**Kick-off: robot vacuum cleaner with dock**

Retailers want an entry-level robot for people in flats who would like hard floors and short rugs vacuumed every day, and hard floors wiped now and then. It cleans unattended, then finds its dock and recharges.

We plan 100,000 a year, at a factory cost of USD 60 including the dock.

**Size and mass**
- It passes under furniture 90 mm off the floor. Its rigid body passes through a 360 mm gap and can turn round in a dead end.
- The dock stays within 210 mm wide, 150 mm deep and 100 mm high.
- Robot and dock together weigh no more than 2.7 kg.

**Performance**
- Travel at 0.25 m/s or more; 2.3 hours per charge.
- 14.4 V nominal supply on board, 40 W rated power at that voltage.
- 700 Pa of suction at working airflow.
- Room for 0.25 litre of dust, up to 0.15 kg, emptied without turning the robot over.
- 0.1 litre of water, and no puddle when it stands still.
- It reaches dirt along skirting boards, and crosses 10 mm door strips when vacuuming dry.

**Interfaces**
- Our stock adapter: 19 V, 0.6 A, 5.5 x 2.1 mm barrel plug. Recharge within 6 hours.

**Safety and handling**
- It stops at stairs and when lifted.
- It notices furniture anywhere across its front half; head-on, a push of 5 N is enough.
- Whatever opens for emptying withstands a 10 N push while open.
- It meets IEC 60335-2-2. The 12 mm test finger must not reach moving parts of the fan, even with the dust container out.
- Owners replace the battery and worn cleaning parts with a screwdriver at most.

Processes and suppliers are open. Please come back with a layout and a check against every line above.

---

**What the brief asks of the layout**

A dead end calls for a round body with two driven wheels near its middle, so that it turns on the spot. I choose 320 mm across and 80 mm high. That leaves no room for a scanning turret: one 20 mm tall would make 100 mm against the limit of 90, and it would add a spinning rangefinder to the cost. The robot steers by bumper, infrared and wheel counts instead.

Height is the tight direction. From the floor up come 11 mm of clearance, the battery from 15 to 52 mm, the main board at 59, the deck at 71 and the top at 80. The battery lies in front, the dust bin in the middle and the fan at the rear, with the water tank held under the rear.

**Picking up without a roller**

A roller brush does more for deep carpet. But a 45 mm roller chamber under the bin, in a body 90 mm high with the same 12 mm over the bin, leaves 33 mm for the bin. On the present plan that is about 0.2 litre, too little. It also needs a third brush drive. For hard floors and short rugs I use a suction mouth with a throat of 57 x 13 mm. Two side brushes feed it, ribs converge on it, and a soft scraper behind it ends 0.6 mm above the floor.

Each brush turns 87 mm ahead of centre and 89 mm to the side, with a radius of 85 mm. The bristles reach 49 mm beyond the rim, into skirting corners, and to within 4 mm of the centre line. Three gear stages of 36:1 give 150 rpm and 0.04 N m from a 1 W motor. The current limit holds a jam to 0.12 N m. A single transistor could bear that for only about a second, and if the controller hung, it could burn with nobody near. So each brush motor has a driver chip like the wheels', which limits current by chopping and shuts itself off when hot.

**Air path**

At 16,000 rpm the 48 mm impeller has a tip speed of 40 m/s. Density times speed squared is 1,900 Pa, so 700 Pa at working flow asks for little more than a third of it. I estimate 6 litres a second, which is 8 m/s in the throat. The air power is 0.006 x 700 = 4.2 W, and the motor gives 9 W at its shaft.

The pleated paper has about 0.025 m², thirteen times its opening, and a mesh in front keeps hair off it. The bin's rear wall leans 8°, so it closes on its gasket only at the end of its drop. Five bars in the fan duct leave gaps under 9 mm, which stop the test finger. The impeller and fan housing are glass-filled nylon, because the motor's heat is there. One slide in the shell's mould draws all 676 exhaust holes in one direction, so the holes become finer where the wall runs aslant.

**Wheels that follow the floor**

Fixed wheels lose grip when the nose climbs. A vertical slide would need guides and a separate gearbox. Here the gearbox itself is the swinging arm, 46.9 mm long. It swings 27° and lets the wheel drop 20 mm. A 10 N spring acts 24.6 mm above the pivot and presses the tyre down with 10 x 24.6 / 46.3 = 5.3 N. The robot's weight normally holds the arm on its upper stop, and a microswitch reports a dropped wheel.

Suppose the two wheels carry all of 2.2 kg, 10.8 N each. On a 10 mm edge the lever is 23.5 mm, so each wheel needs 0.25 N m. The drive gives 0.3 at its current limit. Through 59.7:1 at about 74% efficiency, 0.25 N m asks 5.7 mN m of a motor that stalls at 18. Its rated speed gives 89 rpm on a 65 mm tyre, or 0.3 m/s. The weight on the overhung wheel loads its bronze bush with 21 N, only 0.4 MPa over 8 x 6 mm; with traction and tooth forces it stays under 1 MPa.

Brushed motors and moulded spur gears serve the cost aim. Wheel and brush drives share the motor pinion and the first two gears, four of each per robot.

**Touching furniture and seeing edges**

The bumper covers the front half and slides 4 mm on two posts. Behind it, two arms carry a return spring and work a switch each. The springs give 1 N as fitted, with levers of 31 and 18 mm: 2 x 1 x 31 / 18 = 3.4 N starts the bumper. After 1.4 mm of travel both switches are fully out; each spring then gives 1.34 N, the levers have become 30.4 and 19.6 mm, and the push is 4.2 N. Five infrared eyes look through a window of polycarbonate that is black to the eye.

Four sensors look at the floor. The front pair lies 22 mm ahead of the trailing caster's contact, which at 0.3 m/s leaves 74 ms before the caster reaches an edge.

**Emptying and wiping**

The lid opens to 95° and the bin lifts straight out by its handle. A 10 N push at the lid's edge, 207 mm from the pins, makes 2.1 N m. The hinge tails stop it at a lever of 13 mm at most, so each takes 80 N or more. The hinges are therefore glass-filled nylon.

A pump would meter water exactly, but costs a motor and wiring. Instead air enters the tank only through a valve that opens at 3 mbar, and a full tank presses with less than 1 mbar. Water leaves only as the drying cloth draws it through two felt wicks. Magnets hold the tank.

**Docking**

Contacts on the bumper would have to follow its travel. I put two plated pads under the robot and two sprung bronze strips in the dock's low foot. Two slits shape left and right infrared beams, which overlap in the middle and guide the robot in; finding the dock is to be tested.

**Making 100,000 a year**

At this volume injection moulding pays for its tools on every housing piece. Shells, most covers and wheels are ABS, with walls mostly of 1.8 to 2.6 mm and 0.6° of draft. Acetal serves sliding parts: the wheel arms' gear cases, the bumper arms and the caster fork. Gears alternate between acetal and nylon where they mesh. Gaskets are die-cut foam. Contacts and pads are stamped strip. The caster stem is cold headed.

Bought parts include motors, the four-cell pack, microswitches, pins, bushes, magnets, connectors and thread-forming screws.

**Leads, assembly and service**

One main board lies over the battery well, with sockets round its edges. Plug types differ so that none of the robot's leads fits a socket of another voltage on that board. The upper shell carries no leads, so it comes off without unplugging anything.

Caster, pads, floor sensors and mouth go into the chassis first. Side drives, wheel arms, fan, bumper strip and main board follow from above. The shell is closed with six screws from below, then the bumper is fitted to its strip. Battery, plates, brushes and tank come last. Two screws free the battery cover, and the brushes pull off by hand.

**Check against the brief**

- Height and width: met, 80 mm and about 321 mm over the bumper's bead, bristles apart. Turning about its axle, 6 mm behind the centre, the body sweeps about 334 mm.
- Dock: met, 189 x 126 x 89 mm without the adapter's plug, which enters at the right end.
- Mass: estimated at 2.4 kg with dock; to be weighed.
- Speed: 0.3 m/s at rated motor load; met.
- Run time: to be tested. At 16,000 rpm the robot draws about 1.4 A, and cells of 2.6 Ah would last only 2.6 / 1.4 = 1.9 hours. Full suction throughout takes 2.3 x 1.4 = 3.2 Ah, so the pack has 3.5 Ah cells of the same size, which cost more. Their 3.5 / 1.4 = 2.5 hours rests on estimated currents and on using the whole charge, so a full run must be timed. With every motor at rated load the draw is 0.9 + 2 x 0.25 + 2 x 0.12 = 1.64 A, which lasts only 2.1 hours; the drives must then draw less, as a larger pack would charge too slowly.
- Supply and power: met. The pack gives 14.4 V and at most 2.8 A, which is 40 W.
- Suction: to be tested, at 16,000 rpm.
- Dust: met, about 0.30 litre after filters and inlet.
- Water: met at about 0.13 litre; freedom from puddles to be tested.
- Skirting boards: met in reach; pick-up to be tested.
- Door strips: to be tested. The caster roller's radius is 9 mm, so the fork's dome must ride up the edge first. The arms may drop far enough to report a lift. With the tank on, its tail touches the floor. The belly's ribs hang to 9.2 mm and the brush hubs to 6, so both can catch: the ribs must end above 10 mm, and the hubs' way over be worked out. A square edge also asks a friction of 23.5 / 22.5 = 1.04, which the tyres hardly give, so their treads must hook onto it.
- Recharge: to be tested. At a steady 0.55 A the cells would take 3.5 / 0.55 = 6.4 hours, too long. At the final 16.8 V, 0.55 A is already 9.2 W, and losses and the controller take most of what is left of the adapter's 11.4 W, so the charger holds that power from the start instead of that current. At about 15 V on average this takes 3.5 x 15 / 9.2 = 5.7 hours plus taper, so the 6 hours are still in doubt and must be measured; if it takes longer, the charger must waste less.
- Stairs and lifting: sensors are in place; stopping to be tested.
- Bumper push: 4.2 N head-on before friction, which could use up the margin to 5 N; to be tested, also on the flanks.
- Open lid and bin cover: the lid is to be tested. The cover misses: 10 N at its edge, 92 mm from the pins, puts 66 N on each stop tail at a lever of 7 mm. At the tail's root, 3 x 2.7 mm, that makes about 87 MPa, twice what ABS bears, so the tails must be thicker and wider.
- Standard: to be tested; the duct's bars keep the finger out.
- Owner service: met. Battery, brushes, filters, cloth and scraper come out by hand or with a screwdriver.
- Cost: not costed; the sum against USD 60 is due before release. No turret, roller or pump, shared gears and brushed drive motors serve it.

Weak spots still open: the dock contacts press with only 0.4 to 0.7 N, since more could lift the nose; their resistance at 0.6 A must be measured. The ABS post of each wheel spring carries 10 N all its life and may creep, so its lasting stress must be worked out. The bin latch and the filter's snap need endurance tests.

design.py (build123d, millimetres) builds the pieces and their assembly, and ends with product, the parts list, where each made piece names the folder of its shop programs. Its other words: bodies: what moves as one, the first standing still; joins: how the copies of a body hold; joints: a tree, each at 0 in the pose drawn; stops: copies that meet at the end of a range; couples: gears, screws, belts and cables; followers: pushed along until they touch; rolls: how it runs on the floor; springs: their two ends; cables: drawn only; order: each copy with the way it comes from, and how far; show: about six seconds of the product at work; along: threaded on before the wire is fixed; limbs: a latch, tab or flap that bends as part of its piece; yearly: how many are made in a year; spec: the ratings, loads, sizes and flows of such a product; drives: what moves each axis; tools: tool points with their payload. Part 1 of 4:

FILE: design.py
"""Round robot vacuum and mop on its charging dock. X points forward to the dock, Y to the left, Z up from the floor."""

from functools import cache
from math import acos, asin, atan2, cos, degrees, hypot, pi, radians, sin, tan

from build123d import *


# ---------------------------------------------------------------- Moulding and screws
SKIN, WALL, THIN, RIB = 2.6, 2.0, 1.8, 1.4  # the outer shells have the thickest wall
DRAFT = 0.6
BIG_PILOT, BIG_CLEAR, BIG_BOSS = 2.3, 3.2, 6.2  # for 2.9 thread-forming screws
PILOT, CLEAR, BOSS = 1.7, 2.4, 4.8  # for 2.2 thread-forming screws
PIN = 2.0  # steel pins of gears and hinges
LEAD_IN = 0.3

# ---------------------------------------------------------------- Body
RADIUS, HEIGHT = 160, 80
WALL_LEAN = 1.5
BELLY_Z, SKIRT_Z, SEAM_Z, DECK_Z = 11, 15, 23, 71
FLOOR_Z, REAR_FLOOR_Z, CEILING_Z = BELLY_Z + SKIN, SKIRT_Z + SKIN, DECK_Z - SKIN
BELLY_R, BELLY_FLAT_R, BELLY_END = 145, 138, -44
SHELL_END, BUMPER_END = -3, 2
SHELL_CREST, BUMPER_CREST, CREST_R = 76, 78, 155.8
DECK_R, VALANCE_Z = 149, 58
DISC_R, DISC_EDGE, DISC_Z = 145, 6, 73.5
LID_END, PANEL_END = 65.6, 66.4
VENT_ROWS, VENT_Z, VENT_RISE = 8, 30, 3.35
VENT_STEP, VENT_STEPS, VENT_FULL = 0.72, 84, 66  # degrees from column to column, columns to each side, full-size columns
VENT_D, VENT_END_D = 1.9, 1.1
VENT_PIN = 1.1  # one slide draws all holes along X, on finer pins where the wall runs aslant
FIELD_FLAT = 4  # columns to each flat of that slide's face, which stays within 0.05 of the round wall
WALL_FLATS = 36  # inside the wall, where the pins meet the core
TOWERS = [(61.5, 83), (-70, 112), (-112, 58)]
TOWER_Z, TOWER_D, TOWER_BORE = 60, 10.6, 7.6
RIB_Z, REAR_RIB_Z, DECK_RIB_Z = 21, 25, 63
RIBS_X, RIBS_Y, REAR_RIBS_X, REAR_RIBS_Y = (-30, 33), (10, 48, 72), (-90, -112, -134), (24, 58, 90)
BAFFLE_Y = 72  # the walls of the exhaust chamber begin here
PANEL_SCREWS = [(80, 92), (132, 22)]
HINGE_X, HINGE_Y, HINGE_Z, LID_OPEN = 61.6, 69, 76, 95
HINGE_W, HINGE_FLOOR, HINGE_TAIL, HINGE_SCREWS, HINGE_PIN_L = 9.6, 71.8, 13, (-12, -32), 20
LID_RESTS, LID_PADS = [(-125, 40)], [(0, 25)]
CATCH, CATCH_D, CATCH_GAP = [(-122, 0)], 6, 0.3  # two magnets that hold the lid shut with about 5 N
BUTTON_X, BUTTON_W, BUTTON_L, RING_W, BUTTON_TRAVEL, BUTTON_PLAY = 100, 20, 38, 1.6, 1, 0.4
LEAD_FORK = (RIBS_X[0], 66, 25)  # holds the fan's lead

# ---------------------------------------------------------------- Bumper and sensors
BUMPER_TRAVEL, BUMPER_LIP_R = 4, 149.5
WINDOW_Z, WINDOW_TOP, WINDOW_END, WINDOW_T = 31, 55, 12.5, 1.5
STRIP_Z, STRIP_SCREW_R, STRIP_SEAT_Z, STRIP_SLOT_Y = 15.2, 154.6, 21.2, 6.5
STRIP_SCREWS = (19.5, 52.5, 85)  # bearings from the nose
STRIP_RECESSES, STRIP_JOG = [(21.5, 29), (75, 82.5)], 1.5  # bearings from the nose
SCALLOPS, SCALLOP_R, SCALLOP_D = (19.5, 37, 52.5, 69), 149, 12  # in the front rim of the chassis, with one more at the nose
EYE_PITCH, EYE_R, EYE_Z, EYE_FLOOR_Z, EYE_POST_R = 28, 139, 52, 41, 152.8
EYE_CELL_Y, EYE_BACK, EYE_PARTS_X, EYE_PEG = 7.4, 4, 7.5, (1, 8.6)
EYE_CELLS = [(0, 6.6), (EYE_CELL_Y, 4.6), (-EYE_CELL_Y, 4.6)]
EYES = [k * EYE_PITCH for k in range(-2, 3)]
POST = (122, 55)  # guides the bumper and carries its arm
POST_D, PIVOT_D = 7, 5.8
LEVER_Z, LEVER_T, LEVER_SWING, PUSH_X = 31, 3, 11.4, 146.6
LEVER_NOSE, LEVER_SEAT, LEVER_TAIL = (22, -18), (-7, -31), -18.5  # from the pivot; a hit on the flank lets the switch go at about half its travel
DROPS = [(14.3, 19), (57, 24)]  # bearing from the nose, height of the seat
DROP_R, DROP_L, DROP_W, DROP_DEPTH, DROP_SCREW, DROP_FLANGE = 138, 18, 6.6, 7, -7.4, 1.2
PAD_X, PAD_Y, PAD_L, PAD_W, PAD_Z, PAD_T, PAD_SEAT_Z, PAD_SCREW_X = 112, 33.5, 19, 15, 10.5, 0.4, 20.5, 99
SWITCH_L, SWITCH_W, SWITCH_T, SWITCH_HOLES, SWITCH_HOLE_X, SWITCH_OUT = 12.8, 6.5, 5.8, 3.25, -4.7, 1.8
SWITCH_PRESS, SWITCH_BORE, SWITCH_PEG, SWITCH_PILOT = 1.2, 2.1, 1.9, 1.55

# ---------------------------------------------------------------- Battery and boards
PACK_X, PACK_Y, PACK_L, PACK_W, PACK_Z = 67.5, 2, 69, 37, 15  # it lies to the left, clear of its plug
PACK_PLAY, HATCH_FRAME_T, HATCH_FRAME_H = 1.5, 1.6, 8  # the pack varies by 1; the pad clamps it under the roof
WELL_X0, WELL_X1, WELL_Y, WELL_Z = 45, 90.5, 46, 54
HATCH_X0, HATCH_X1, HATCH_Y, HATCH_SCREW = 23, 96.5, 49, (71, 55.4)
CUP_D, CUP_BORE, CUP_SEAT_Z, CUP_Z, CUP_BOSS_Z = 9, 6.2, 13.4, 15, 21.7  # sunk screws of the belly plates
BOARD_X0, BOARD_X1, BOARD_Y, BOARD_Z, BOARD_T = 38, 118, 48, 59, 1.6
BOARD_SCREWS = [(52, 31), (84, 31)]
SMALL_BOARD_T = 1.2
DROP_BOARD, EYE_BOARD = (-11, 4.3, -9, 9), (-6.2, 16.4, -11.2, 11.2)
PH, XH, XH_SIDE = ("PH", 2, 7.6, 4.8, 2), ("XH", 2.5, 7, 5.8, 3), ("XH", 2.5, 11.5, 6.1, 3)
CONNECTORS = {"Two-way": (2, PH), "Charging": (3, PH), "Four-way": (4, PH), "Five-way": (5, PH), "Six-way": (6, PH), "Brush": (2, XH_SIDE), "Three-way": (3, XH), "Fan": (4, XH_SIDE)}
# Side-entry sockets on the main board: use, kind, place along the edge
LEFT_SOCKETS = [("fan", "Fan", 46.5), ("wheel L", "Six-way", 61), ("lift L", "Two-way", 72), ("brush L", "Brush", 80), ("side drop L", "Four-way", 90), ("side eye L", "Five-way", 102.5)]
RIGHT_SOCKETS = [(use.replace(" L", " R"), kind, x) for use, kind, x in LEFT_SOCKETS[1:]]
FRONT_SOCKETS = [("eye L", "Five-way", 39), ("bump L", "Two-way", 28.5), ("drop L", "Four-way", 19), ("nose eye", "Five-way", 4.5), ("dock", "Charging", -7.5),
                 ("drop R", "Four-way", -19), ("bump R", "Two-way", -28.5), ("eye R", "Five-way", -39)]
SOCKETS = [(use, kind, x, BOARD_Y, 90) for use, kind, x in LEFT_SOCKETS] + [(use, kind, x, -BOARD_Y, -90) for use, kind, x in RIGHT_SOCKETS] + [
    (use, kind, BOARD_X1, y, 0) for use, kind, y in FRONT_SOCKETS]
PACK_SOCKET = (PACK_X, -37.6)  # top entry, under the board: it is reached through the battery well
# Where the cores of each lead are soldered in
DROP_PADS, EYE_PADS = [(x, y) for x in (-8.6, -6.6) for y in (5, 7)], [(-4.4, y) for y in (4, 2, 0, -2, -4)]
ENCODER_PADS = [(x, 11.5) for x in (-5, 5, 1, -1, -3, 3)]
LAMP_Y, DROP_CELL_Y, TERMINAL_R, BUZZER = 9, 4.4, 8.5, (48, -5)

# ---------------------------------------------------------------- Gearing
FINE, COARSE, SHIFT, BACKLASH = 0.5, 0.7, 0.3, 0.04
PINION_N, GEAR_N, FINAL_PINION_N, FINAL_N, BRUSH_N = 11, 31, 12, 32, 50
GEAR_T, GEAR_H, GEAR_STEP, FINAL_H, FINAL_T = 2.4, 5.4, 2.8, 7.6, 4.6
FINE_SPAN, FINAL_SPAN, BRUSH_SPAN = FINE * (PINION_N + GEAR_N) / 2, COARSE * (FINAL_PINION_N + FINAL_N) / 2, FINE * (PINION_N + BRUSH_N) / 2
STAGE, FINAL_STAGE, BRUSH_STAGE = GEAR_N / PINION_N, FINAL_N / FINAL_PINION_N, BRUSH_N / PINION_N
MOTOR_SCREW_R = 8.5

# ---------------------------------------------------------------- Drive wheels
AXLE_X, TYRE_D, TYRE_W, TRACK, RIM_D, TREADS = -6, 65, 16, 246, 57, 20
ARM_L, ARM_TILT, ARM_SWING, ARM_Y = 3 * FINE_SPAN + FINAL_SPAN, 9, 27, 94
ARM_X, ARM_Z = AXLE_X + ARM_L * cos(radians(ARM_TILT)), TYRE_D / 2 + ARM_L * sin(radians(ARM_TILT))
CASE_R, CASE_H, SLEEVE_D, TRUNNION_D, JOURNAL_PLAY = 14, 16.5, 27.6, 6, 0.3
CASE_SCREWS = [(15.75, 10.8), (34, 10.8)]
CASE_GEARS = [(k * FINE_SPAN, k * GEAR_STEP) for k in (1, 2, 3)]  # along the arm, above the motor's face
FINAL_Z, SHAFT_D, SHAFT_SQUARE, SHAFT_SHOULDER, SHAFT_END = 4 * GEAR_STEP, 8, 5.6, 24, 32
LUG_V, LUG_SPRING_U = 3, 24
HOUSING_X0, HOUSING_X1, HOUSING_Y0, HOUSING_Y1, HOUSING_Z, ROOF_Z = -42.5, 57, 91.7, 136, 22, 58
HOUSING_SCREWS = [(-32, 86.5), (12, 86.5), (-14, 141)]
SPRING_POST_X, HORN_W, HORN_T, HORN_L, HORN_EYE = -35, 3.8, 3, 4.8, 2.6  # each hook of the spring hangs in a closed eye
LIFT_SWITCH_Y = 104.5
MOTOR_D, MOTOR_L, ENCODER_Z = 24.4, 30.8, -33

# ---------------------------------------------------------------- Caster and side brushes
CASTER_X, CASTER_POCKET, CASTER_TOP, CASTER_BOSS_Z = 118.5, 40, 26, 34
TRAIL, ROLLER_D, ROLLER_W, STEM_D, STEM_Z = 7, 18, 14, 4, 19.5
BRUSH_X, BRUSH_Y, BRUSH_R, BRUSH_POSE = 87, 89, 85, 11
DISH_R, DISH_Z = 38, 17
HUB_D, HUB_Z, HUB_TOP, HUB_ARM_R, HUB_SQUARE = 26, 6, 15.8, 23, 4.8
TUFT_Z, TUFT_D, TUFT_ROOT, TUFT_RAKE = 9.3, 3, 13.5, 15  # a straight tuft would end 8 under the floor
PRONG_Z, BARB_Z, BARB, BARB_W, PRONG_GAP = 8.6, 10.3, 0.45, 2.6, 2.2  # the split shaft that a brush clicks onto
BRUSH_TRAIN = (-23, -113, -158)  # headings of each step from the brush shaft through the gears to the motor
BRUSH_CASE_Z, BRUSH_COVER_Z, BRUSH_MOTOR_Z, BRUSH_GEAR_Z = DISH_Z + WALL, 30.6, 33, 21.2
BRUSH_SCREWS = [(-15, 11), (26, -15), (-19, -18)]  # from the brush shaft

# ---------------------------------------------------------------- Air path
MOUTH_X, MOUTH_L, MOUTH_W, MOUTH_SEAT_Z, MOUTH_TOP, MOUTH_SCREW_Y = 6, 22, 66, 19, 22, 39
THROAT_L, THROAT_W = 13, 57
FUNNEL = [(-5.6, 33.6), (-0.6, 33.6), (35.5, 58), (35.5, 75), (-23, 34.5)]
FUNNEL_SCREWS, SCRAPER_X, SCRAPER_W = [(22.5, 57.5), (-17.5, 22)], -9.5, 72
BIN_FRONT, BIN_REAR, BIN_Y, BIN_Z, BIN_TOP, BIN_LEAN, BIN_PLAY = 20.5, -69, 55, 24, 68, 8, 2
CHIMNEY_Z, BEAD, BEAD_H, COVER_T = 44, 0.7, 1.6, 1.6
SEAL_GAP, COVER_HINGE, COVER_OPEN, KNUCKLE_W, KNUCKLE_TAIL = 1, (-71, 74.2), 95, 3, 7.4
LATCH_W, LATCH_WINDOW, LATCH_T, LATCH_Z, LATCH_GRIP, LATCH_TIP, LATCH_OPEN = 40, 16, 1.4, 50, 1, (28, 40), 4.5
HANDLE_X, HANDLE_Y, HANDLE_Z = -24, 44, 73.2
FLAP_T, FLAP_OPEN, GUIDE_Y, GUIDE_Z = 0.5, 70, 44, 60
FILTER_Z, FILTER_W, FILTER_H, FILTER_T, FILTER_RIM = 45.5, 72, 35, 15, 3
FOLDS, GLUE_BEAD_Y, RAIL_Y, RAIL_Z, FILTER_BARB = 36, 11, 33.5, 62, 0.9
FAN_X, FAN_Z, FAN_FLOOR, FAN_COVER_Z, DUCT_Z, DUCT_TOP, DUCT_Y = -112, 30.5, 2, 45.2, 47, 60, 29
SCROLL_R, SCROLL_STEP, TONGUE_Y, OUTLET_X = 25.5, 5, 12, -30
FAN_FEET, FAN_SCREWS = [(-24, -30), (-14, 51), (28, -41)], [(6, -36), (6, 44.8), (-30.7, -3)]
IMPELLER_D, IMPELLER_Z, IMPELLER_PLATE_Z, IMPELLER_TOP, BLADES, FAN_MOTOR_SCREW_R, GRILLE_PITCH = 48, 33.4, 35.5, 39.4, 9, 9.5, 10
GROMMET_LIP, GROMMET_BORE, GROMMET_WAIST = 2, 4.2, 6.4

# ---------------------------------------------------------------- Water tank
TANK_R, TANK_FRONT, TANK_Z, TANK_SEAM_Z = 138, -46, 3, SKIRT_Z - THIN
CLOTH_T, TAPE_T, WICK_T = 3.5, 0.6, 1.5  # the floor squeezes the cloth to the height of the tank
MAGNETS, MAGNET_D, MAGNET_T, WICKS, FILLER_X = [(-70, 80)], 10, 3, [(-66, 42)], -68
VALVE, VALVE_D, VALVE_Z = (-60, 17), 4, 14
WELD_W, WELD_H, WELD_STROKE = 0.7, 0.5, 0.4  # the energy director on the tray's rim is drawn before it melts, with the tray that much lower

# ---------------------------------------------------------------- Dock
DOCK_X, DOCK_L, DOCK_W, DOCK_R, DOCK_LEAN = 196, 56, 189, 16, 2
DOCK_Z, DOCK_WAIST, DOCK_DECK, DOCK_CAP_Z, DOCK_TOP = 1.5, 51, 55, 84, 89
RAMP_X, RAMP_LOW, RAMP_HIGH, RAMP_CORNER = 98, 6.8, 10, 60
DOCK_BOARD, DOCK_BOARD_Z, DOCK_BOARD_SCREWS, CONTACT_SOCKET = (-11, 13, -90, 24), 47.3, (-52, 19), (-3, 2)
JACK_Z = DOCK_BOARD_Z - 6.5
BEACON_X, BEACON_Y, BEACON_Z = 205.5, 4, 64
MASK_X, MASK_Z, SLIT_W, DIVIDER_X, DIVIDER_HEAD = 192.4, 71, 1.2, 173.2, 7.8  # the two beams overlap by 2.5 degrees to each side
BASE_SCREWS, BASE_TOWER_Z, CAP_SCREWS, CAP_TOWER_Z = [(179, 64), (213, 64)], 44, [(DOCK_X, 72)], 77
DOCK_FEET = [(135, 62), (208, 80)]
CONTACT_T, CONTACT_W, CONTACT_Z, CONTACT_SEAT_Z, CONTACT_SCREW_X, CONTACT_CLAMP_X = 0.4, 8, 4, 9.1, 183, 146


# ================================================================ Sketches and features
def polar(r, angle, at=(0, 0)):
    return at[0] + r * cos(radians(angle)), at[1] + r * sin(radians(angle))


def both(points):
    """The points, and their mirror images on the right side."""
    return [(x, side * y) for side in (1, -1) for x, y in points]


def moved(points, dx, dy):
    return [(x + dx, y + dy) for x, y in points]


def disc(d, points=((0, 0),)):
    with BuildSketch() as sketch:
        with Locations(*points):
            Circle(d / 2)
    return sketch.sketch


def ring(outer, inner, points=((0, 0),)):
    return disc(outer, points) - disc(inner, points)


def outline(points):
    """A polygon; a corner with a third number is rounded to that radius."""
    corners = [p[:2] for p in points]
    if sum(a[0] * b[1] - b[0] * a[1] for a, b in zip(corners, corners[1:] + corners[:1])) < 0:
        corners.reverse()
    with BuildSketch() as sketch:
        Polygon(*corners, align=None)
        for x, y, radius in (p for p in points if len(p) == 3 and p[2]):
            fillet(sketch.vertices().sort_by_distance((x, y, 0))[0], radius)
    return sketch.sketch


def oblong(x0, x1, y0, y1, r=0):
    return outline([(x0, y0, r), (x1, y0, r), (x1, y1, r), (x0, y1, r)])


def centred(length, width, r=0, at=(0, 0)):
    return oblong(at[0] - length / 2, at[0] + length / 2, at[1] - width / 2, at[1] + width / 2, r)


def belt(*circles):
    """The outline of a belt laid counter-clockwise round circles (x, y, r)."""
    pairs = list(zip(circles, circles[1:] + circles[:1]))
    normals = [degrees(atan2(b[1] - a[1], b[0] - a[0]) - acos((a[2] - b[2]) / hypot(b[0] - a[0], b[1] - a[1]))) for a, b in pairs]
    with BuildSketch() as sketch:
        with BuildLine():
            for (a, b), before, after in zip(pairs, normals[-1:] + normals, normals):
                CenterArc(a[:2], a[2], before, (after - before) % 360)
                Line(polar(a[2], after, a), polar(b[2], after, b))
        make_face()
    return sketch.sketch


def slot(a, b, width):
    return belt((*a, width / 2), (*b, width / 2))


def sector(r0, r1, start, end):
    return ring(2 * r1, 2 * r0) & outline([(0, 0), polar(2 * r1, start), polar(2 * r1, end)])


def grown(sketch, amount):
    with BuildSketch() as bigger:
        add(sketch)
        offset(amount=amount)
    return bigger.sketch


def flipped(sketch):
    with BuildSketch() as other:
        add(sketch)
        mirror(about=Plane.XZ, mode=Mode.REPLACE)
    return Sketch([face if face.normal_at().Z > 0 else -face for face in other.faces()])


def pair(sketch):
    """A sketch of the left side, with its twin on the right."""
    return sketch + flipped(sketch)


def prism(sketch, z0, z1, draft=DRAFT):
    """The sketch at z0, drawn to z1 and narrowing by the draft."""
    neutral = Plane(origin=(0, 0, z0), z_dir=(0, 0, 1 if z1 > z0 else -1))
    solids = [Solid.extrude(Pos(0, 0, z0) * face, (0, 0, z1 - z0)) for face in sketch.faces()]
    if draft:
        solids = [s.draft([f for f in s.faces() if abs(f.normal_at().Z) < 0.5], neutral, draft) for s in solids]
    return Part(solids)


def across(profile, y0, y1):
    """A side profile (x, z), drawn from y0 to y1."""
    return Part([Solid.extrude(Pos(0, y0, 0) * (Plane.XZ * face), (0, y1 - y0, 0)) for face in profile.faces()])


def along(profile, x0, x1):
    """A front profile (y, z), drawn from x0 to x1."""
    return Part([Solid.extrude(Pos(x0, 0, 0) * (Plane.YZ * face), (x1 - x0, 0, 0)) for face in profile.faces()])


def turned(points):
    """A profile (r, z), revolved about Z."""
    with BuildPart() as part:
        revolve(Plane.XZ * outline(points), Axis.Z)
    return part.part


def pad(sketch, z0, z1, draft=DRAFT):
    add(prism(sketch, z0, z1, draft))


def pocket(sketch, z0, z1, draft=DRAFT):
    add(prism(sketch, z0, z1, draft), mode=Mode.SUBTRACT)


def bore(d, points, z0, z1):
    pocket(disc(d, points), z0, z1, 0)


def lead_in(d, points, z, inward):
    """The chamfer at the mouth of holes, which lead up (1) or down (-1) from z."""
    return prism(disc(d + 2 * LEAD_IN, points), z, z + inward * (LEAD_IN + 0.1), 45)


def seat_bore(*hole):
    seat_bores(hole)


def pilot(d, points, z0, z1):
    """A deep hole for a thread-forming screw, with a lead-in and the least draft."""
    cut(prism(disc(d + 0.06, points), z0, z1, 0.5), lead_in(d, points, z0, 1 if z1 > z0 else -1))


def square_socket(side, corner, z0, z1):
    pockets((centred(side, side, corner), z0, z1), (centred(side + 2 * LEAD_IN, side + 2 * LEAD_IN, corner + LEAD_IN), z0, z0 + (LEAD_IN + 0.1) * (1 if z1 > z0 else -1), 45))


def chamfer_ends(part, *ends):
    """Lead-ins on the lowest (0) and highest (-1) face of a shaft."""
    chamfer([edge for end in ends for edge in part.faces().sort_by(Axis.Z)[end].outer_wire().edges()], LEAD_IN)


def pads(*features):
    add([prism(*feature) for feature in features])


def pockets(*features):
    cut(*[prism(*feature) for feature in features])


def seat_bores(*holes):
    """Bores (d, points, z0, z1), each with a lead-in at z0."""
    pockets(*[(disc(d, points), z0, z1, 0) for d, points, z0, z1 in holes])
    cut(*[lead_in(d, points, z0, 1 if z1 > z0 else -1) for d, points, z0, z1 in holes])


def cut(*solids):
    add(list(solids), mode=Mode.SUBTRACT)


def keep(solid):
    add(solid, mode=Mode.INTERSECT)


def mirrored(part):
    with BuildPart() as other:
        add(part)
        mirror(about=Plane.XZ, mode=Mode.REPLACE)
    return other.part


def teeth(module, count, shift):
    """Involute teeth of 20 degrees, the first on +X."""
    pitch, alpha = module * count / 2, radians(20)
    base, tip, root = pitch * cos(alpha), pitch + module * (1 + shift), pitch - module * (1.25 - shift)
    involute = lambda r: tan(acos(min(base / r, 1))) - acos(min(base / r, 1))
    half = lambda r: degrees((module * (pi / 2 + 2 * shift * tan(alpha)) - BACKLASH) / (2 * pitch) + involute(pitch) - involute(r))
    foot = base if base > root + 0.05 else root
    with BuildSketch() as sketch:
        with BuildLine():
            for k in range(count):
                middle, following = 360 * k / count, 360 * (k + 1) / count
                for side in (-1, 1):
                    ThreePointArc(*[polar(r, middle + side * half(r)) for r in (foot, (foot + tip) / 2, tip)])
                    if foot > root:
                        Line(polar(root, middle + side * half(foot)), polar(foot, middle + side * half(foot)))
                Line(polar(tip, middle - half(tip)), polar(tip, middle + half(tip)))
                Line(polar(root, middle + half(foot)), polar(root, following - half(foot)))
        make_face()
    return sketch.sketch


def strip_profile(points, thickness, radius):
    """The side view of a bent strip, from the corners of its middle line and the inside radius."""
    headings = [degrees(atan2(b[1] - a[1], b[0] - a[0])) for a, b in zip(points, points[1:])]
    sides = {1: [], -1: []}
    for point, before, after in zip(points, headings[:1] + headings, headings + headings[-1:]):
        turn = (after - before + 180) % 360 - 180
        for side, corners in sides.items():
            corner = polar(side * thickness / 2 / cos(radians(turn / 2)), before + turn / 2 + 90, point)
            corners.append((*corner, 0 if not turn else radius if turn * side > 0 else radius + thickness))
    return outline(sides[1] + sides[-1][::-1])


# ================================================================ Body
def wall_r(z, inside=0.0):
    """Radius of the side wall at a height."""
    return RADIUS - (z - SEAM_Z) * tan(radians(WALL_LEAN)) - inside


def wall_cone(inside, z0=SEAM_Z - 1, z1=HEIGHT):
    return turned([(0, z0), (wall_r(z0, inside), z0), (wall_r(z1, inside), z1), (0, z1)])


def ahead(x, z0, z1, draft=DRAFT):
    """All that lies ahead of x."""
    return prism(oblong(x, 200, -200, 200), z0, z1, draft)


def behind(x, z0, z1, draft=DRAFT):
    return prism(oblong(-200, x, -200, 200), z0, z1, draft)


def radial(r, angle):
    return Rot(0, 0, angle) * Pos(r, 0, 0)


def hatch_outline():
    plate = outline([(HATCH_X0, -HATCH_Y, 10), (HATCH_X1, -HATCH_Y, 14), (HATCH_X1, HATCH_Y, 14), (HATCH_X0, HATCH_Y, 10)])
    return plate + slot(*both([HATCH_SCREW]), 14) - disc(CASTER_POCKET + 6.2, [(CASTER_X, 0)])


def well_outline(inside=0.0):
    return oblong(WELL_X0 + inside, WELL_X1 - inside, inside - WELL_Y, WELL_Y - inside, 5 - inside)


def cup_channels(width):
    """From the battery well to each screw of its cover."""
    return pair(slot((HATCH_SCREW[0], WELL_Y - 3), HATCH_SCREW, width))


def funnel_outline():
    return outline([(x, y, 1.5) for x, y in FUNNEL + [(x, -y) for x, y in reversed(FUNNEL)]])


def housing_outline(inside=0.0):
    x0, x1, y0, y1 = HOUSING_X0 + inside, HOUSING_X1 - inside, HOUSING_Y0 + inside, HOUSING_Y1 - inside
    corner = 10 - 0.6 * inside
    return outline([(x0, y0), (x1, y0), (x1, y1 - corner), (x1 - corner, y1), (x0, y1)])


def switch_holes(place):
    """Where the screw and the peg of a microswitch stand."""
    return [tuple((place * Pos(SWITCH_HOLE_X, side * SWITCH_HOLES)).position)[:2] for side in (1, -1)]


def rib_grid(xs, ys):
    """Ribs across at xs, and along at ys to each side."""
    return Sketch() + [centred(RIB, 400, 0, (x, 0)) for x in xs] + [centred(400, RIB, 0, (0, side * y)) for y in ys for side in (1, -1)]


BAFFLE_X = TOWERS[1][0]
BUMP_SWITCH = Pos(POST[0] + LEVER_TAIL + 2, POST[1] - 2.5 - SWITCH_OUT + SWITCH_PRESS, LEVER_Z + (LEVER_T - SWITCH_T) / 2) * Rot(0, 0, 90) * Pos(0, SWITCH_HOLES, 0)
LEVER_SPRING_Y, LEVER_SPRING_Z, LEVER_SPRING_X = POST[1] + LEVER_SEAT[1], LEVER_Z + LEVER_T / 2, WELL_X1 - 0.2
BRUSHES = both([(BRUSH_X, BRUSH_Y)])
DROP_PLACES = [(side * angle, z) for side in (1, -1) for angle, z in DROPS]


def scallops(grow, z0, z1):
    return prism(disc(SCALLOP_D + 2 * grow, [(SCALLOP_R, 0)] + both([polar(SCALLOP_R, angle) for angle in SCALLOPS])), z0, z1)


def belly():
    return (turned([(0, BELLY_Z), (BELLY_FLAT_R, BELLY_Z), (BELLY_R, SKIRT_Z - 1.5), (BELLY_R + 0.1, SEAM_Z), (0, SEAM_Z)]) & ahead(BELLY_END, SEAM_Z, 0)) - scallops(0, BELLY_Z, SEAM_Z)


@cache
def make_chassis():
    with BuildPart() as chassis:
        # Rear pan with its skirt, and the deeper belly in front
        add(turned([(0, SKIRT_Z), (RADIUS - 0.6, SKIRT_Z, 1.2), (RADIUS, SEAM_Z), (RADIUS - 2.25, SEAM_Z), (RADIUS - 2.35, SEAM_Z + 2.5), (0, SEAM_Z + 2.5)]))
        cut(ahead(SHELL_END, SEAM_Z + 2.5, 0, -DRAFT), ahead(SHELL_END - 5, SEAM_Z, SEAM_Z + 3, 0))
        add(belly())
        dishes = [Pos(*at) * turned([(0, 0), (DISH_R + 1, 0), (DISH_R + 1, FLOOR_Z - 0.1), (DISH_R - 13.5, DISH_Z + WALL, 16), (0, DISH_Z + WALL)]) for at in BRUSHES]
        cut((turned([(0, FLOOR_Z), (BELLY_FLAT_R - 0.3, FLOOR_Z), (BELLY_R - THIN, SKIRT_Z), (BELLY_R - THIN + 0.2, 30), (0, 30)]) & ahead(BELLY_END + WALL, 30, 0)) - dishes - scallops(1.4, BELLY_Z, 30))
        cut(turned([(0, REAR_FLOOR_Z), (RADIUS - 3.6, REAR_FLOOR_Z), (RADIUS - 3.4, 30), (0, 30)]) & behind(SHELL_END - WALL - 0.1, 30, 0))
        pocket(pair(oblong(POST[0], RADIUS, POST[1] - 9, POST[1] + 9) + oblong(SHELL_END + 0.1, 59, 122, RADIUS)), SEAM_Z + 1, SKIRT_Z)

        plates, cups = hatch_outline() + funnel_outline(), both([HATCH_SCREW] + FUNNEL_SCREWS)
        drive_screws, feet = both(moved(BRUSH_SCREWS, BRUSH_X, BRUSH_Y)), moved(FAN_FEET, FAN_X, 0)
        screw, peg = switch_holes(BUMP_SWITCH)
        switch_z, post_z, caster = BUMP_SWITCH.position.Z, LEVER_Z + LEVER_T + 0.2, [(CASTER_X, 0)]

        # Seats of the battery cover and funnel plate; battery well with the board's posts, caster well, screw towers
        pads(*[(grown(plate, THIN), FLOOR_Z, FLOOR_Z + THIN, 0) for plate in (hatch_outline(), funnel_outline())],
             (centred(8, SCRAPER_W + 7, 2, (SCRAPER_X, 0)), FLOOR_Z, FLOOR_Z + 3, 0),
             (disc(CUP_D + 3.6, both(FUNNEL_SCREWS)) + cup_channels(CUP_D + 3.6), FLOOR_Z, CUP_Z + THIN),
             (disc(BIG_BOSS, cups), CUP_Z, CUP_BOSS_Z))
        pads((well_outline(), FLOOR_Z, WELL_Z),
             (disc(BOSS, both(BOARD_SCREWS)) + centred(RIB, 30, 0, (WELL_X1 - 2, 0)), WELL_Z, BOARD_Z),
             (disc(CASTER_POCKET + 2 * THIN, caster), FLOOR_Z, CASTER_TOP + WALL),
             (disc(STEM_D + 4.4, caster), CASTER_TOP, CASTER_BOSS_Z),
             (disc(TOWER_D, both(TOWERS[:1])), SKIRT_Z, TOWER_Z),
             (disc(TOWER_D, both(TOWERS[1:])), REAR_FLOOR_Z, TOWER_Z))

        # Curbs, bearing saddles and screw bosses of the wheel housings
        pads((pair(housing_outline() - housing_outline(THIN)), FLOOR_Z, HOUSING_Z), (disc(BIG_BOSS, both(HOUSING_SCREWS)), FLOOR_Z, HOUSING_Z))
        add([prism(pair(oblong(ARM_X - d / 2 - 0.15, ARM_X + d / 2 + 0.15, y + 0.1, y + THIN - 0.1)), HOUSING_Z, top) - across(disc(d + JOURNAL_PLAY, [(ARM_X, ARM_Z)]), -RADIUS, RADIUS)
             for d, y, top in ((SLEEVE_D, HOUSING_Y0, ARM_Z - 6), (TRUNNION_D, HOUSING_Y1 - THIN, ARM_Z - 2.3))])

        # Ribs, the fork for the fan's lead, and the walls of the exhaust chamber
        middle = oblong(BELLY_END + 1, WELL_X0 + 1, -HOUSING_Y0 - 1, HOUSING_Y0 + 1) - centred(MOUTH_L + 12, MOUTH_W + 22, 0, (MOUTH_X, 0))
        pan = (disc(2 * RADIUS - 6.4) & oblong(-RADIUS, BAFFLE_X, -RADIUS, RADIUS)) - disc(40, [(FAN_X, 0)])
        pads((rib_grid(RIBS_X, RIBS_Y) & middle, FLOOR_Z, RIB_Z),
             (rib_grid(REAR_RIBS_X, REAR_RIBS_Y) & pan, REAR_FLOOR_Z, REAR_RIB_Z),
             (centred(WALL, 9, 0, LEAD_FORK[:2]) - centred(WALL, 3.2, 0, LEAD_FORK[:2]), FLOOR_Z, LEAD_FORK[2] + 5),
             (pair(oblong(BAFFLE_X - WALL / 2, BAFFLE_X + WALL / 2, BAFFLE_Y, 137)), REAR_FLOOR_Z, TOWER_Z - WALL))

        # Bumper posts, spring cradles and switch posts
        pads((disc(POST_D + 2.4, both([POST])), FLOOR_Z, STRIP_Z, 0),
             (disc(POST_D, both([POST])), STRIP_Z, STRIP_Z + WALL + 0.2, 0),
             (disc(PIVOT_D, both([POST])), STRIP_Z, post_z),
             (pair(centred(7, 9.8, 0, (WELL_X1 + 1.5, LEVER_SPRING_Y)) - centred(9, 6.3, 0, (WELL_X1 + 2.5, LEVER_SPRING_Y))), FLOOR_Z, LEVER_SPRING_Z + 3.5),
             (pair(centred(7, RIB, 0, (WELL_X1 + 1.5, LEVER_SPRING_Y))), FLOOR_Z, LEVER_SPRING_Z - 3),
             (disc(BOSS, both([screw])) + disc(4, both([peg])), FLOOR_Z, switch_z),
             (disc(SWITCH_PEG, both([peg])), switch_z, switch_z + 3, 0))

        # Bosses for side drives, pads, mouth, fan and magnets; drop sensor wells
        well = centred(DROP_W + 4.4, DROP_L + 3.6, 1.5, (0.5, 0)) + disc(BOSS + 0.6, [(DROP_SCREW + 0.3, 0)])
        pads((disc(BOSS + 0.3, drive_screws), FLOOR_Z, BRUSH_COVER_Z),
             (disc(BOSS, both([(PAD_SCREW_X, PAD_Y)])), FLOOR_Z, PAD_SEAT_Z),
             (disc(BOSS, both([(MOUTH_X, MOUTH_SCREW_Y)])), FLOOR_Z, MOUTH_SEAT_Z),
             (disc(GROMMET_BORE + 1.6, feet), REAR_FLOOR_Z, FAN_Z - GROMMET_LIP),
             (disc(GROMMET_BORE, feet), REAR_FLOOR_Z, FAN_Z + FAN_FLOOR + GROMMET_LIP, 0),
             (disc(MAGNET_D + 3.6, both(MAGNETS)), REAR_FLOOR_Z, SKIRT_Z + MAGNET_T + THIN, 0),
             *[(radial(DROP_R, angle) * well, FLOOR_Z, z) for angle, z in DROP_PLACES])

        cut(scallops(0, BELLY_Z, 30), *[Pos(*at) * turned([(0, 0), (DISH_R + 2.4, 0), (DISH_R + 2.4, BELLY_Z - 1), (DISH_R - 14, DISH_Z, 14), (0, DISH_Z)]) for at in BRUSHES])
        pads((disc(14, both(TOWERS[:1])), DISH_Z, DISH_Z - 3, 0), (pair(slot((46, 84.6), (-8, 47.2), 1.6)), BELLY_Z + 0.5, BELLY_Z - 1.8, 0),
             (pair(radial(DROP_R + 2, DROPS[0][0]) * centred(DROP_W - 0.8, DROP_L + 3.2, 1.5)), FLOOR_Z, BELLY_Z, 0))
        length, width, rib_z = PACK_L + PACK_PLAY, PACK_W + PACK_PLAY, PACK_Z + 10
        cell_ribs = Pos(0, PACK_Y) * pair(Sketch() + [rib for way in (1, -1) for rib in (centred(WALL, 12, 0, (PACK_X + 9 * way, length / 2 + 6)), centred(6, WALL, 0, (PACK_X + way * (width / 2 + 3), 20)))])
        cell_lead_in = prism(centred(width + 7, length + 7, 0, (PACK_X, PACK_Y)), rib_z, rib_z + 8, 30)
        cut(prism(well_outline(THIN), BELLY_Z + THIN, WELL_Z - WALL) - (prism(cell_ribs, WELL_Z, rib_z, 0.5) - cell_lead_in))
        pockets((plates, BELLY_Z, BELLY_Z + THIN, 0),
                (centred(4.4, SCRAPER_W + 3.4, 0.5, (SCRAPER_X, 0)), BELLY_Z, BELLY_Z + THIN + 1.2, 0),
                (disc(CUP_D + 0.4, both(FUNNEL_SCREWS)) + cup_channels(CUP_D + 0.4), BELLY_Z, CUP_Z, 0),
                (centred(12.4, 8, 1, PACK_SOCKET), WELL_Z, WELL_Z - WALL, 0),
                (disc(CASTER_POCKET, caster), BELLY_Z, CASTER_TOP),
                (disc(TOWER_BORE, both(TOWERS)), BELLY_Z, TOWER_Z - WALL),
                (disc(3.2, feet), SKIRT_Z, FAN_Z - 4.6),
                (pair(oblong(HOUSING_X0 + 2.6, 36, 113.5, 133.5, 1.5) + oblong(-21, 28, ARM_Y - 0.4, 118, 1.5)), BELLY_Z, SKIRT_Z, 0),
                (centred(MOUTH_L + 0.4, MOUTH_W + 0.4, 3.2, (MOUTH_X, 0)), BELLY_Z, MOUTH_SEAT_Z, 0),
                (pair(centred(PAD_L + 4, PAD_W + 5, 0.5, (PAD_X, PAD_Y))), BELLY_Z, BELLY_Z + 0.6, 0),
                (pair(centred(PAD_L + 0.6, PAD_W + 0.6, 0, (PAD_X, PAD_Y))), BELLY_Z, FLOOR_Z, 0),
                *[(radial(DROP_R, angle) * centred(DROP_W + 0.5, DROP_L + 0.5, 0.8), BELLY_Z, z) for angle, z in DROP_PLACES])

        # Holes
        seat_bores((11.2, BRUSHES, BRUSH_CASE_Z, DISH_Z),
                   (STEM_D + 0.2, caster, CASTER_TOP, CASTER_BOSS_Z),
                   (MAGNET_D + 0.1, both(MAGNETS), SKIRT_Z, SKIRT_Z + MAGNET_T),
                   (BIG_CLEAR, both(TOWERS), TOWER_Z - WALL, TOWER_Z),
                   (BIG_PILOT, cups, CUP_Z, CUP_BOSS_Z),
                   (BIG_PILOT, both(HOUSING_SCREWS), HOUSING_Z, HOUSING_Z - 8.1),
                   (PILOT, both(BOARD_SCREWS), BOARD_Z, BOARD_Z - 5.6),
                   (PILOT, both([(PAD_SCREW_X, PAD_Y)]), PAD_SEAT_Z, PAD_SEAT_Z - 6.7),
                   (PILOT, both([(MOUTH_X, MOUTH_SCREW_Y)]), MOUTH_SEAT_Z, MOUTH_SEAT_Z - 5.3),
                   *[(PILOT, [polar(DROP_R + DROP_SCREW, angle)], z, z - 6.2) for angle, z in DROP_PLACES])
        pilot(BIG_PILOT, both([POST]), post_z, STRIP_Z)
        pilot(SWITCH_PILOT, both([screw]), switch_z, switch_z - 10)
        pilot(PILOT, drive_screws, BRUSH_COVER_Z, BRUSH_CASE_Z)
        pilot(PILOT, feet, FAN_Z + FAN_FLOOR + GROMMET_LIP, FAN_Z - 3)
    return chassis.part


def bin_rear(z, outside=0.0):
    """X of the bin's leaning rear wall at a height."""
    return BIN_REAR + (BIN_TOP - z) * tan(radians(BIN_LEAN)) - outside


def tub(outside, z0, z1, sides=0.0):
    """The bin's form, grown or shrunk, and further at the sides."""
    front, half = BIN_FRONT + outside - sides / 2, BIN_Y + outside + sides
    lean = lambda z: (BIN_TOP - z) * tan(radians(1))
    with BuildPart() as part:
        add(across(outline([(bin_rear(z0, outside), z0), (front - lean(z0), z0), (front - lean(z1), z1), (bin_rear(z1, outside), z1)]), -RADIUS, RADIUS))
        keep(along(outline([(lean(z0) - half, z0), (half - lean(z0), z0), (half - lean(z1), z1), (lean(z1) - half, z1)]), -RADIUS, RADIUS))
        fillet([e for e in part.edges() if e.bounding_box().size.Z > 0.5], 5 + outside)
    return part.part


def vent_holes():
    holes = []
    for row in range(VENT_ROWS):
        z = VENT_Z + row * VENT_RISE
        for k in range(row % 2 - VENT_STEPS, VENT_STEPS + 1, 2):
            d = VENT_D - (VENT_D - VENT_END_D) * max(abs(k) - VENT_FULL, 0) / (VENT_STEPS - VENT_FULL)
            slant = cos(radians(k * VENT_STEP))
            pin = round(max(d * min(0.5 + 0.6 * slant, 1), VENT_PIN), 1)
            x, y = polar(wall_r(z), 180 + k * VENT_STEP)
            holes.append(Solid.make_cylinder(pin / 2, 4 + SKIN / slant, Plane((x - 1.5, y, z), z_dir=(1, 0, 0))))
    return holes


def wall_flats():
    corner = wall_r(SEAM_Z, SKIN + 0.3) / cos(pi / WALL_FLATS)
    return prism(outline([polar(corner, 360 * (k + 0.5) / WALL_FLATS) for k in range(WALL_FLATS)]), SEAM_Z, HEIGHT, WALL_LEAN)


def valance():
    return turned([(0, SEAM_Z), (DECK_R + 0.1, SEAM_Z), (DECK_R - 0.5, DECK_Z - 0.6), (DECK_R - 1.1, DECK_Z), (0, DECK_Z)]) & ahead(-20, 0, HEIGHT, 0)


def stop_x(z):
    """X of the leaning face that a hinge's tail meets when the lid is open."""
    lean = radians(LID_OPEN - 90)
    return HINGE_X - (HINGE_Z - HINGE_FLOOR) / cos(lean) - (HINGE_Z - z) * tan(lean)


FORK_GAP, STOP_Z = HINGE_W / 2 + 0.3, HINGE_Z - HINGE_TAIL

@cache
def shell_body():
    with BuildPart() as shell:
        # Rear wall, crest and moat; deck with a valance behind the bumper
        add(turned([(0, DECK_Z), (DECK_R - 2, DECK_Z), (CREST_R, SHELL_CREST), (wall_r(SHELL_CREST, 0.8), SHELL_CREST), (wall_r(SHELL_CREST - 1), SHELL_CREST - 1), (RADIUS, SEAM_Z), (0, SEAM_Z)]))
        cut(ahead(SHELL_END + 0.5, SEAM_Z, HEIGHT, -DRAFT))
        reach = VENT_STEPS + FIELD_FLAT // 2
        field = [polar(RADIUS + (0.05 if abs(k) == reach else -0.02), 180 + k * VENT_STEP) for k in range(-reach, reach + 1, FIELD_FLAT)]
        keep(prism(outline(field + [(0, -220), (220, -220), (220, 220), (0, 220)]), SEAM_Z, HEIGHT, WALL_LEAN))
        add(valance())
        cut(turned([(0, SEAM_Z), (RADIUS - WALL, SEAM_Z), (wall_r(SHELL_CREST - WALL, WALL), SHELL_CREST - WALL), (DECK_R - 1.2, CEILING_Z), (0, CEILING_Z)])
            & (wall_flats() + ahead(-200, 0, SEAM_Z + 3, 0)) & behind(SHELL_END - THIN + 0.5, SEAM_Z, HEIGHT))
        cut(turned([(0, SEAM_Z), (DECK_R - THIN + 0.1, SEAM_Z), (DECK_R - THIN - 0.5, CEILING_Z), (0, CEILING_Z)]) & ahead(-20, 0, HEIGHT, 0))
        cut(ahead(24, SEAM_Z, VALANCE_Z))
        # Finger scoop under the lid's lip
        cut((Pos(-DECK_R + 2, 0, DECK_Z) * Rot(0, 29.6, 0) * Pos(0, 0, 199) * Rot(0, 90, 0) * Solid.make_cylinder(200, 12, Plane((0, 0, -10.5)))) & prism(ring(2 * CREST_R - 1, 2 * DISC_R + 1), DECK_Z, HEIGHT, 0))

        # Bin well with a bay for the latch, guide ribs, and openings for mouth and fan
        bay = oblong(BIN_FRONT - 5, LATCH_TIP[0] + 5, -LATCH_W / 2 - 2.5, LATCH_W / 2 + 2.5, 3)
        add([tub(BIN_PLAY + WALL, BIN_Z - WALL, CEILING_Z, 1.6), prism(grown(bay, WALL), CEILING_Z, LATCH_TIP[1] - 1 - WALL)])
        cut(tub(BIN_PLAY, BIN_Z, DECK_Z, 1.6), prism(bay, DECK_Z, LATCH_TIP[1] - 1))
        slack = 0.2 - (BIN_TOP - BIN_Z) * tan(radians(1))
        pad(pair(oblong(BIN_FRONT + slack, BIN_FRONT + slack + 2.8, GUIDE_Y - 1.2, GUIDE_Y + 1.2) + oblong(HANDLE_X - 1.2, HANDLE_X + 1.2, BIN_Y + slack, BIN_Y + slack + 5.2)), BIN_Z, GUIDE_Z, 1)
        pocket(centred(MOUTH_L + 2.6, 2 * MOUTH_SCREW_Y + 9, 3, (MOUTH_X, 0)), BIN_Z, BIN_Z - WALL, 0)
        cut(along(outline([(-DUCT_Y, DUCT_Z), (DUCT_Y, DUCT_Z), (DUCT_Y, DUCT_TOP), (-DUCT_Y, DUCT_TOP)]), BIN_REAR - 10, BIN_REAR + 10))

        # Ribs and bosses under the deck
        pad(rib_grid(REAR_RIBS_X, REAR_RIBS_Y) & disc(2 * DISC_R) & oblong(-RADIUS, BIN_REAR - 8, -RADIUS, RADIUS), CEILING_Z, DECK_RIB_Z)
        pad(disc(BIG_BOSS + 0.2, both(TOWERS)), CEILING_Z, TOWER_Z)
        pad(disc(3.6, [(WELL_X1 - 2, 0)]), CEILING_Z, BOARD_Z + BOARD_T + 0.1)  # props the deck behind the button
        seat_bore(BIG_PILOT, both(TOWERS), TOWER_Z, CEILING_Z)

        # Hinge forks, with a slot for each tail and its stop under the deck
        eye = belt((HINGE_X, HINGE_Z, 2.4), (HINGE_X - 2, CEILING_Z - 2, 4.5))
        add([across(eye, y + way * FORK_GAP, y + way * HINGE_PIN_L / 2) & ahead(0, DECK_Z, HEIGHT, 0) for y in (HINGE_Y, -HINGE_Y) for way in (1, -1)])
        cut(across(disc(PIN + 0.2, [(HINGE_X, HINGE_Z)]), -100, 100))
        pad(pair(oblong(HINGE_X - 8.2, HINGE_X + 10, HINGE_Y - FORK_GAP - 2.4, HINGE_Y + FORK_GAP + 2.4, 1)), CEILING_Z, STOP_Z)
        cut(prism(pair(oblong(HINGE_X - 10, HINGE_X + HINGE_TAIL + 0.4, HINGE_Y - FORK_GAP, HINGE_Y + FORK_GAP)), DECK_Z, STOP_Z - 1, -DRAFT)
            & across(outline([(stop_x(0), 0), (RADIUS, 0), (RADIUS, HEIGHT), (stop_x(HEIGHT), HEIGHT)]), -RADIUS, RADIUS))

        # Lid rests, the seat of the catch, and holes in the deck
        pad(disc(4, both(LID_RESTS)), DECK_Z, HEIGHT - SKIN)
        pad(disc(CATCH_D + 3.2, CATCH), DECK_Z, DECK_Z + MAGNET_T, 0)
        seat_bore(CATCH_D + 0.1, CATCH, DECK_Z + MAGNET_T, DECK_Z)
        bore(6, both([(HINGE_X + dx, HINGE_Y) for dx in HINGE_SCREWS]), CEILING_Z, DECK_Z)
        bore(CLEAR, both(PANEL_SCREWS), CEILING_Z, DECK_Z)
        bore(5, both(PANEL_SCREWS), CEILING_Z, DECK_Z - THIN)
        bore(3.6, [(BUTTON_X, 0)], CEILING_Z, DECK_Z)
        bore(6, both([(BUTTON_X, LAMP_Y)]), CEILING_Z, DECK_Z)
        bore(3, [BUZZER] + [polar(5, 60 * k, BUZZER) for k in range(6)], CEILING_Z, DECK_Z)
    return shell.part


def make_upper_shell():
    with BuildPart() as shell:
        add(shell_body())
        cut(*vent_holes())
    return shell.part


def top_disc(wall):
    inside = DISC_R - wall
    return turned([(0, HEIGHT), (DISC_R, HEIGHT, DISC_EDGE), (DISC_R, DISC_Z), (inside, DISC_Z), (inside, HEIGHT - wall, DISC_EDGE - wall), (0, HEIGHT - wall)])


def lip_profile(top):
    """The arch of the lid's finger lip, seen from behind."""
    return outline([(-40, top - 9), (40, top - 9), (11, top, 30), (-11, top, 30)])


def finger_notch():
    return along(lip_profile(HEIGHT - SKIN - 0.3), -200, -130)


LID_MAGNET_Z = DECK_Z + MAGNET_T + CATCH_GAP
BIN_COVER_Z, BIN_COVER_TOP = BIN_TOP + SEAL_GAP, BIN_TOP + SEAL_GAP + COVER_T


def make_lid():
    bosses = both([(HINGE_X + dx, HINGE_Y) for dx in HINGE_SCREWS])
    with BuildPart() as lid:
        add(top_disc(SKIN))
        add(along(lip_profile(HEIGHT - 0.15), -RADIUS, -132) & turned([(0, HEIGHT), (DISC_R + 0.3, HEIGHT), (DISC_R + 0.3, DISC_Z), (DISC_R - 1, DISC_Z), (DISC_R - 4, HEIGHT - 1.5), (0, HEIGHT - 1.5)]))
        cut(finger_notch())
        cut(ahead(LID_END, 0, HEIGHT + 1, 0))
        # Bosses for the hinges, room for their forks, the seat of the catch, and pads that hold the bin on its gaskets
        pads((disc(BOSS, bosses), HEIGHT - SKIN, HINGE_FLOOR + THIN), (disc(CATCH_D + 3.2, CATCH), HEIGHT - SKIN, LID_MAGNET_Z), (ring(7, 3.6, both(LID_PADS)), HEIGHT - SKIN, BIN_COVER_TOP))
        seat_bores((PILOT, bosses, HINGE_FLOOR + THIN, HEIGHT - 1.1), (CATCH_D + 0.1, CATCH, LID_MAGNET_Z, LID_MAGNET_Z + MAGNET_T))
        fork = oblong(HINGE_X - 5.5, LID_END + 1, HINGE_Y - HINGE_PIN_L / 2 - 0.5, HINGE_Y + HINGE_PIN_L / 2 + 0.5)
        pocket(pair(fork), HEIGHT - SKIN, HEIGHT - WALL, 0)
        pocket(pair(fork - centred(30, HINGE_W - 0.2, 0, (HINGE_X, HINGE_Y))), HEIGHT - WALL, HEIGHT - 1.2, 0)
    return lid.part


def make_lid_hinge():
    floor, top, hub = HINGE_FLOOR - HINGE_Z, HEIGHT - SKIN - HINGE_Z, HEIGHT - WALL - HINGE_Z
    half, rear = HINGE_W / 2, HINGE_SCREWS[1] - 4
    with BuildPart() as hinge:
        # A channel round the lid's bosses, which runs on past the pin as a tail
        add(across(outline([(rear, floor), (HINGE_TAIL, floor), (HINGE_TAIL - 0.2, floor + 3), (3.5, hub), (-3.5, hub), (-5, top), (rear + 0.3, top)]), -half, half))
        pocket(oblong(rear - 1, HINGE_TAIL - 2.2, -BOSS / 2 - 0.2, BOSS / 2 + 0.2), hub, floor + THIN)
        cut(across(disc(PIN - 0.02), -half, half))
        bore(CLEAR, [(dx, 0) for dx in HINGE_SCREWS], floor, 0)
    return hinge.part


def button_outline(grow):
    reach = (BUTTON_L - BUTTON_W) / 2
    return slot((0, -reach), (0, reach), BUTTON_W + 2 * grow)


def panel_side():
    """All that lies ahead of the panel's rear edge, which is relieved for the lid."""
    return across(outline([(PANEL_END, HEIGHT + 1), (PANEL_END, HEIGHT - 0.6), (PANEL_END + 1, HEIGHT - WALL), (PANEL_END + 1, 0), (200, 0), (200, HEIGHT + 1)]), -RADIUS, RADIUS)


def make_front_panel():
    with BuildPart() as panel:
        add(top_disc(WALL))
        keep(panel_side())
        pocket(Pos(BUTTON_X, 0) * button_outline(0.15), HEIGHT, HEIGHT - WALL, 0)
        pad(disc(BOSS + 0.2, both(PANEL_SCREWS)), HEIGHT - WALL, DECK_Z)
        seat_bore(PILOT, both(PANEL_SCREWS), DECK_Z, HEIGHT - WALL)
    return panel.part


def make_light_ring():
    with BuildPart() as light:
        pad(button_outline(1.6), DECK_Z, HEIGHT - WALL)
        pad(button_outline(0), HEIGHT - WALL, HEIGHT, 0)
        pocket(button_outline(-0.1), DECK_Z, HEIGHT - 3)
        pocket(button_outline(-RING_W), HEIGHT, HEIGHT - 3, 0)
    return light.part


TACT_TOP = BOARD_Z + BOARD_T + 5


def make_button():
    with BuildPart() as button:
        pad(button_outline(-0.5), HEIGHT - 4.4, HEIGHT - 3, 0)
        pad(button_outline(-RING_W - 0.2), HEIGHT - 3, HEIGHT)
        pocket(button_outline(-RING_W - 1.7), HEIGHT - 4.4, HEIGHT - 1.6)
        # Stem, and two legs that stop on the deck
        pad(disc(3.3), HEIGHT - 1.6, TACT_TOP + BUTTON_PLAY)
        pad(centred(5, RIB, 0, (0, 13.2)) + centred(5, RIB, 0, (0, -13.2)), HEIGHT - 1.6, DECK_Z + BUTTON_TRAVEL)
    return button.part


WINDOW_GAP = 0.15


def window_side(gap):
    return across(outline([(WINDOW_END + gap, WINDOW_Z + gap), (200, WINDOW_Z + gap), (200, WINDOW_TOP - gap), (WINDOW_END + gap + 0.4, WINDOW_TOP - gap, 3)]), -200, 200)


def window_band(gap, outside):
    """The form of the bumper's window, or of its recess."""
    return (wall_cone(-outside) - wall_cone(WINDOW_T)) & window_side(gap)


STRIP_BOSSES = [side * angle for side in (1, -1) for angle in STRIP_SCREWS]


def eye_openings():
    """The openings behind the window, one for each tunnel of each eye, by the heading of the slide that forms them."""
    groups = {-90: [], 0: [], 90: []}
    for angle in EYES:
        draw = 90 * round(angle / 90)
        for y, width in EYE_CELLS:
            half = (width / 2 - 0.3) * cos(radians(draw - angle))
            place = radial(wall_r(EYE_Z, WALL), angle) * Pos(0, y) * Rot(0, 0, draw - angle)
            groups[draw].append(place * along(oblong(-half, half, EYE_FLOOR_Z + 2, EYE_Z, 1), -6, 8) - wall_cone(SKIN))
    return groups


def bumper_boss(angle, grow=0.0):
    return Rot(0, 0, angle) * slot((STRIP_SCREW_R, 0), (STRIP_SCREW_R + 1.4, 0), 4.4 + grow)


def bumper_inside():
    """The room under the lip, and half of the wall."""
    return turned([(BUMPER_LIP_R + 0.5, DECK_Z), (wall_r(DECK_Z, 1.3), DECK_Z), (wall_r(BUMPER_CREST - 1.3, 1.3), BUMPER_CREST - 1.3), (CREST_R, BUMPER_CREST - 1.3), (BUMPER_LIP_R + 0.5, DECK_Z + 1.5)])


def make_bumper():
    bosses = [polar(STRIP_SCREW_R, angle) for angle in STRIP_BOSSES]
    with BuildPart() as bumper:
        add(turned([(RADIUS, SEAM_Z), (wall_r(BUMPER_CREST - 1), BUMPER_CREST - 1), (wall_r(BUMPER_CREST, 0.8), BUMPER_CREST), (CREST_R, BUMPER_CREST), (BUMPER_LIP_R, DECK_Z + 2.6), (BUMPER_LIP_R, DECK_Z + 0.5),
                    (BUMPER_LIP_R + 1, DECK_Z + 0.5), (wall_r(BUMPER_CREST - SKIN, SKIN), BUMPER_CREST - SKIN), (RADIUS - SKIN, SEAM_Z)]))
        add(behind(BUMPER_END + WALL, BUMPER_CREST, DECK_Z + 0.5) & bumper_inside())  # walls that close the ends of the crest
        keep(ahead(BUMPER_END - 0.3, SEAM_Z, HEIGHT))
        # Rubbing bead under the window
        bead = turned([(RADIUS - 1, 24), (RADIUS - 0.1, 24), (RADIUS + 0.8, 25.2, 1.5), (RADIUS + 0.7, 28.6, 1.5), (RADIUS - 0.3, 29.8), (RADIUS - 1, 29.8)])
        add(bead & ahead(WINDOW_END, 0, HEIGHT, 0))
        # Screw bosses, and the lip filled in over each
        pads(*[(bumper_boss(angle), WINDOW_Z - 1.5, SEAM_Z) for angle in STRIP_BOSSES])
        add([prism(bumper_boss(angle, 0.2), BUMPER_CREST, DECK_Z + 0.5) & bumper_inside() for angle in STRIP_BOSSES])
        cut(window_band(0, 1))
        cut(*[opening for group in eye_openings().values() for opening in group])
        seat_bore(PILOT, bosses, SEAM_Z, WINDOW_Z - 2.8)
    return bumper.part


def make_bumper_window():
    with BuildPart() as window:
        add(window_band(WINDOW_GAP, 0))
    return window.part
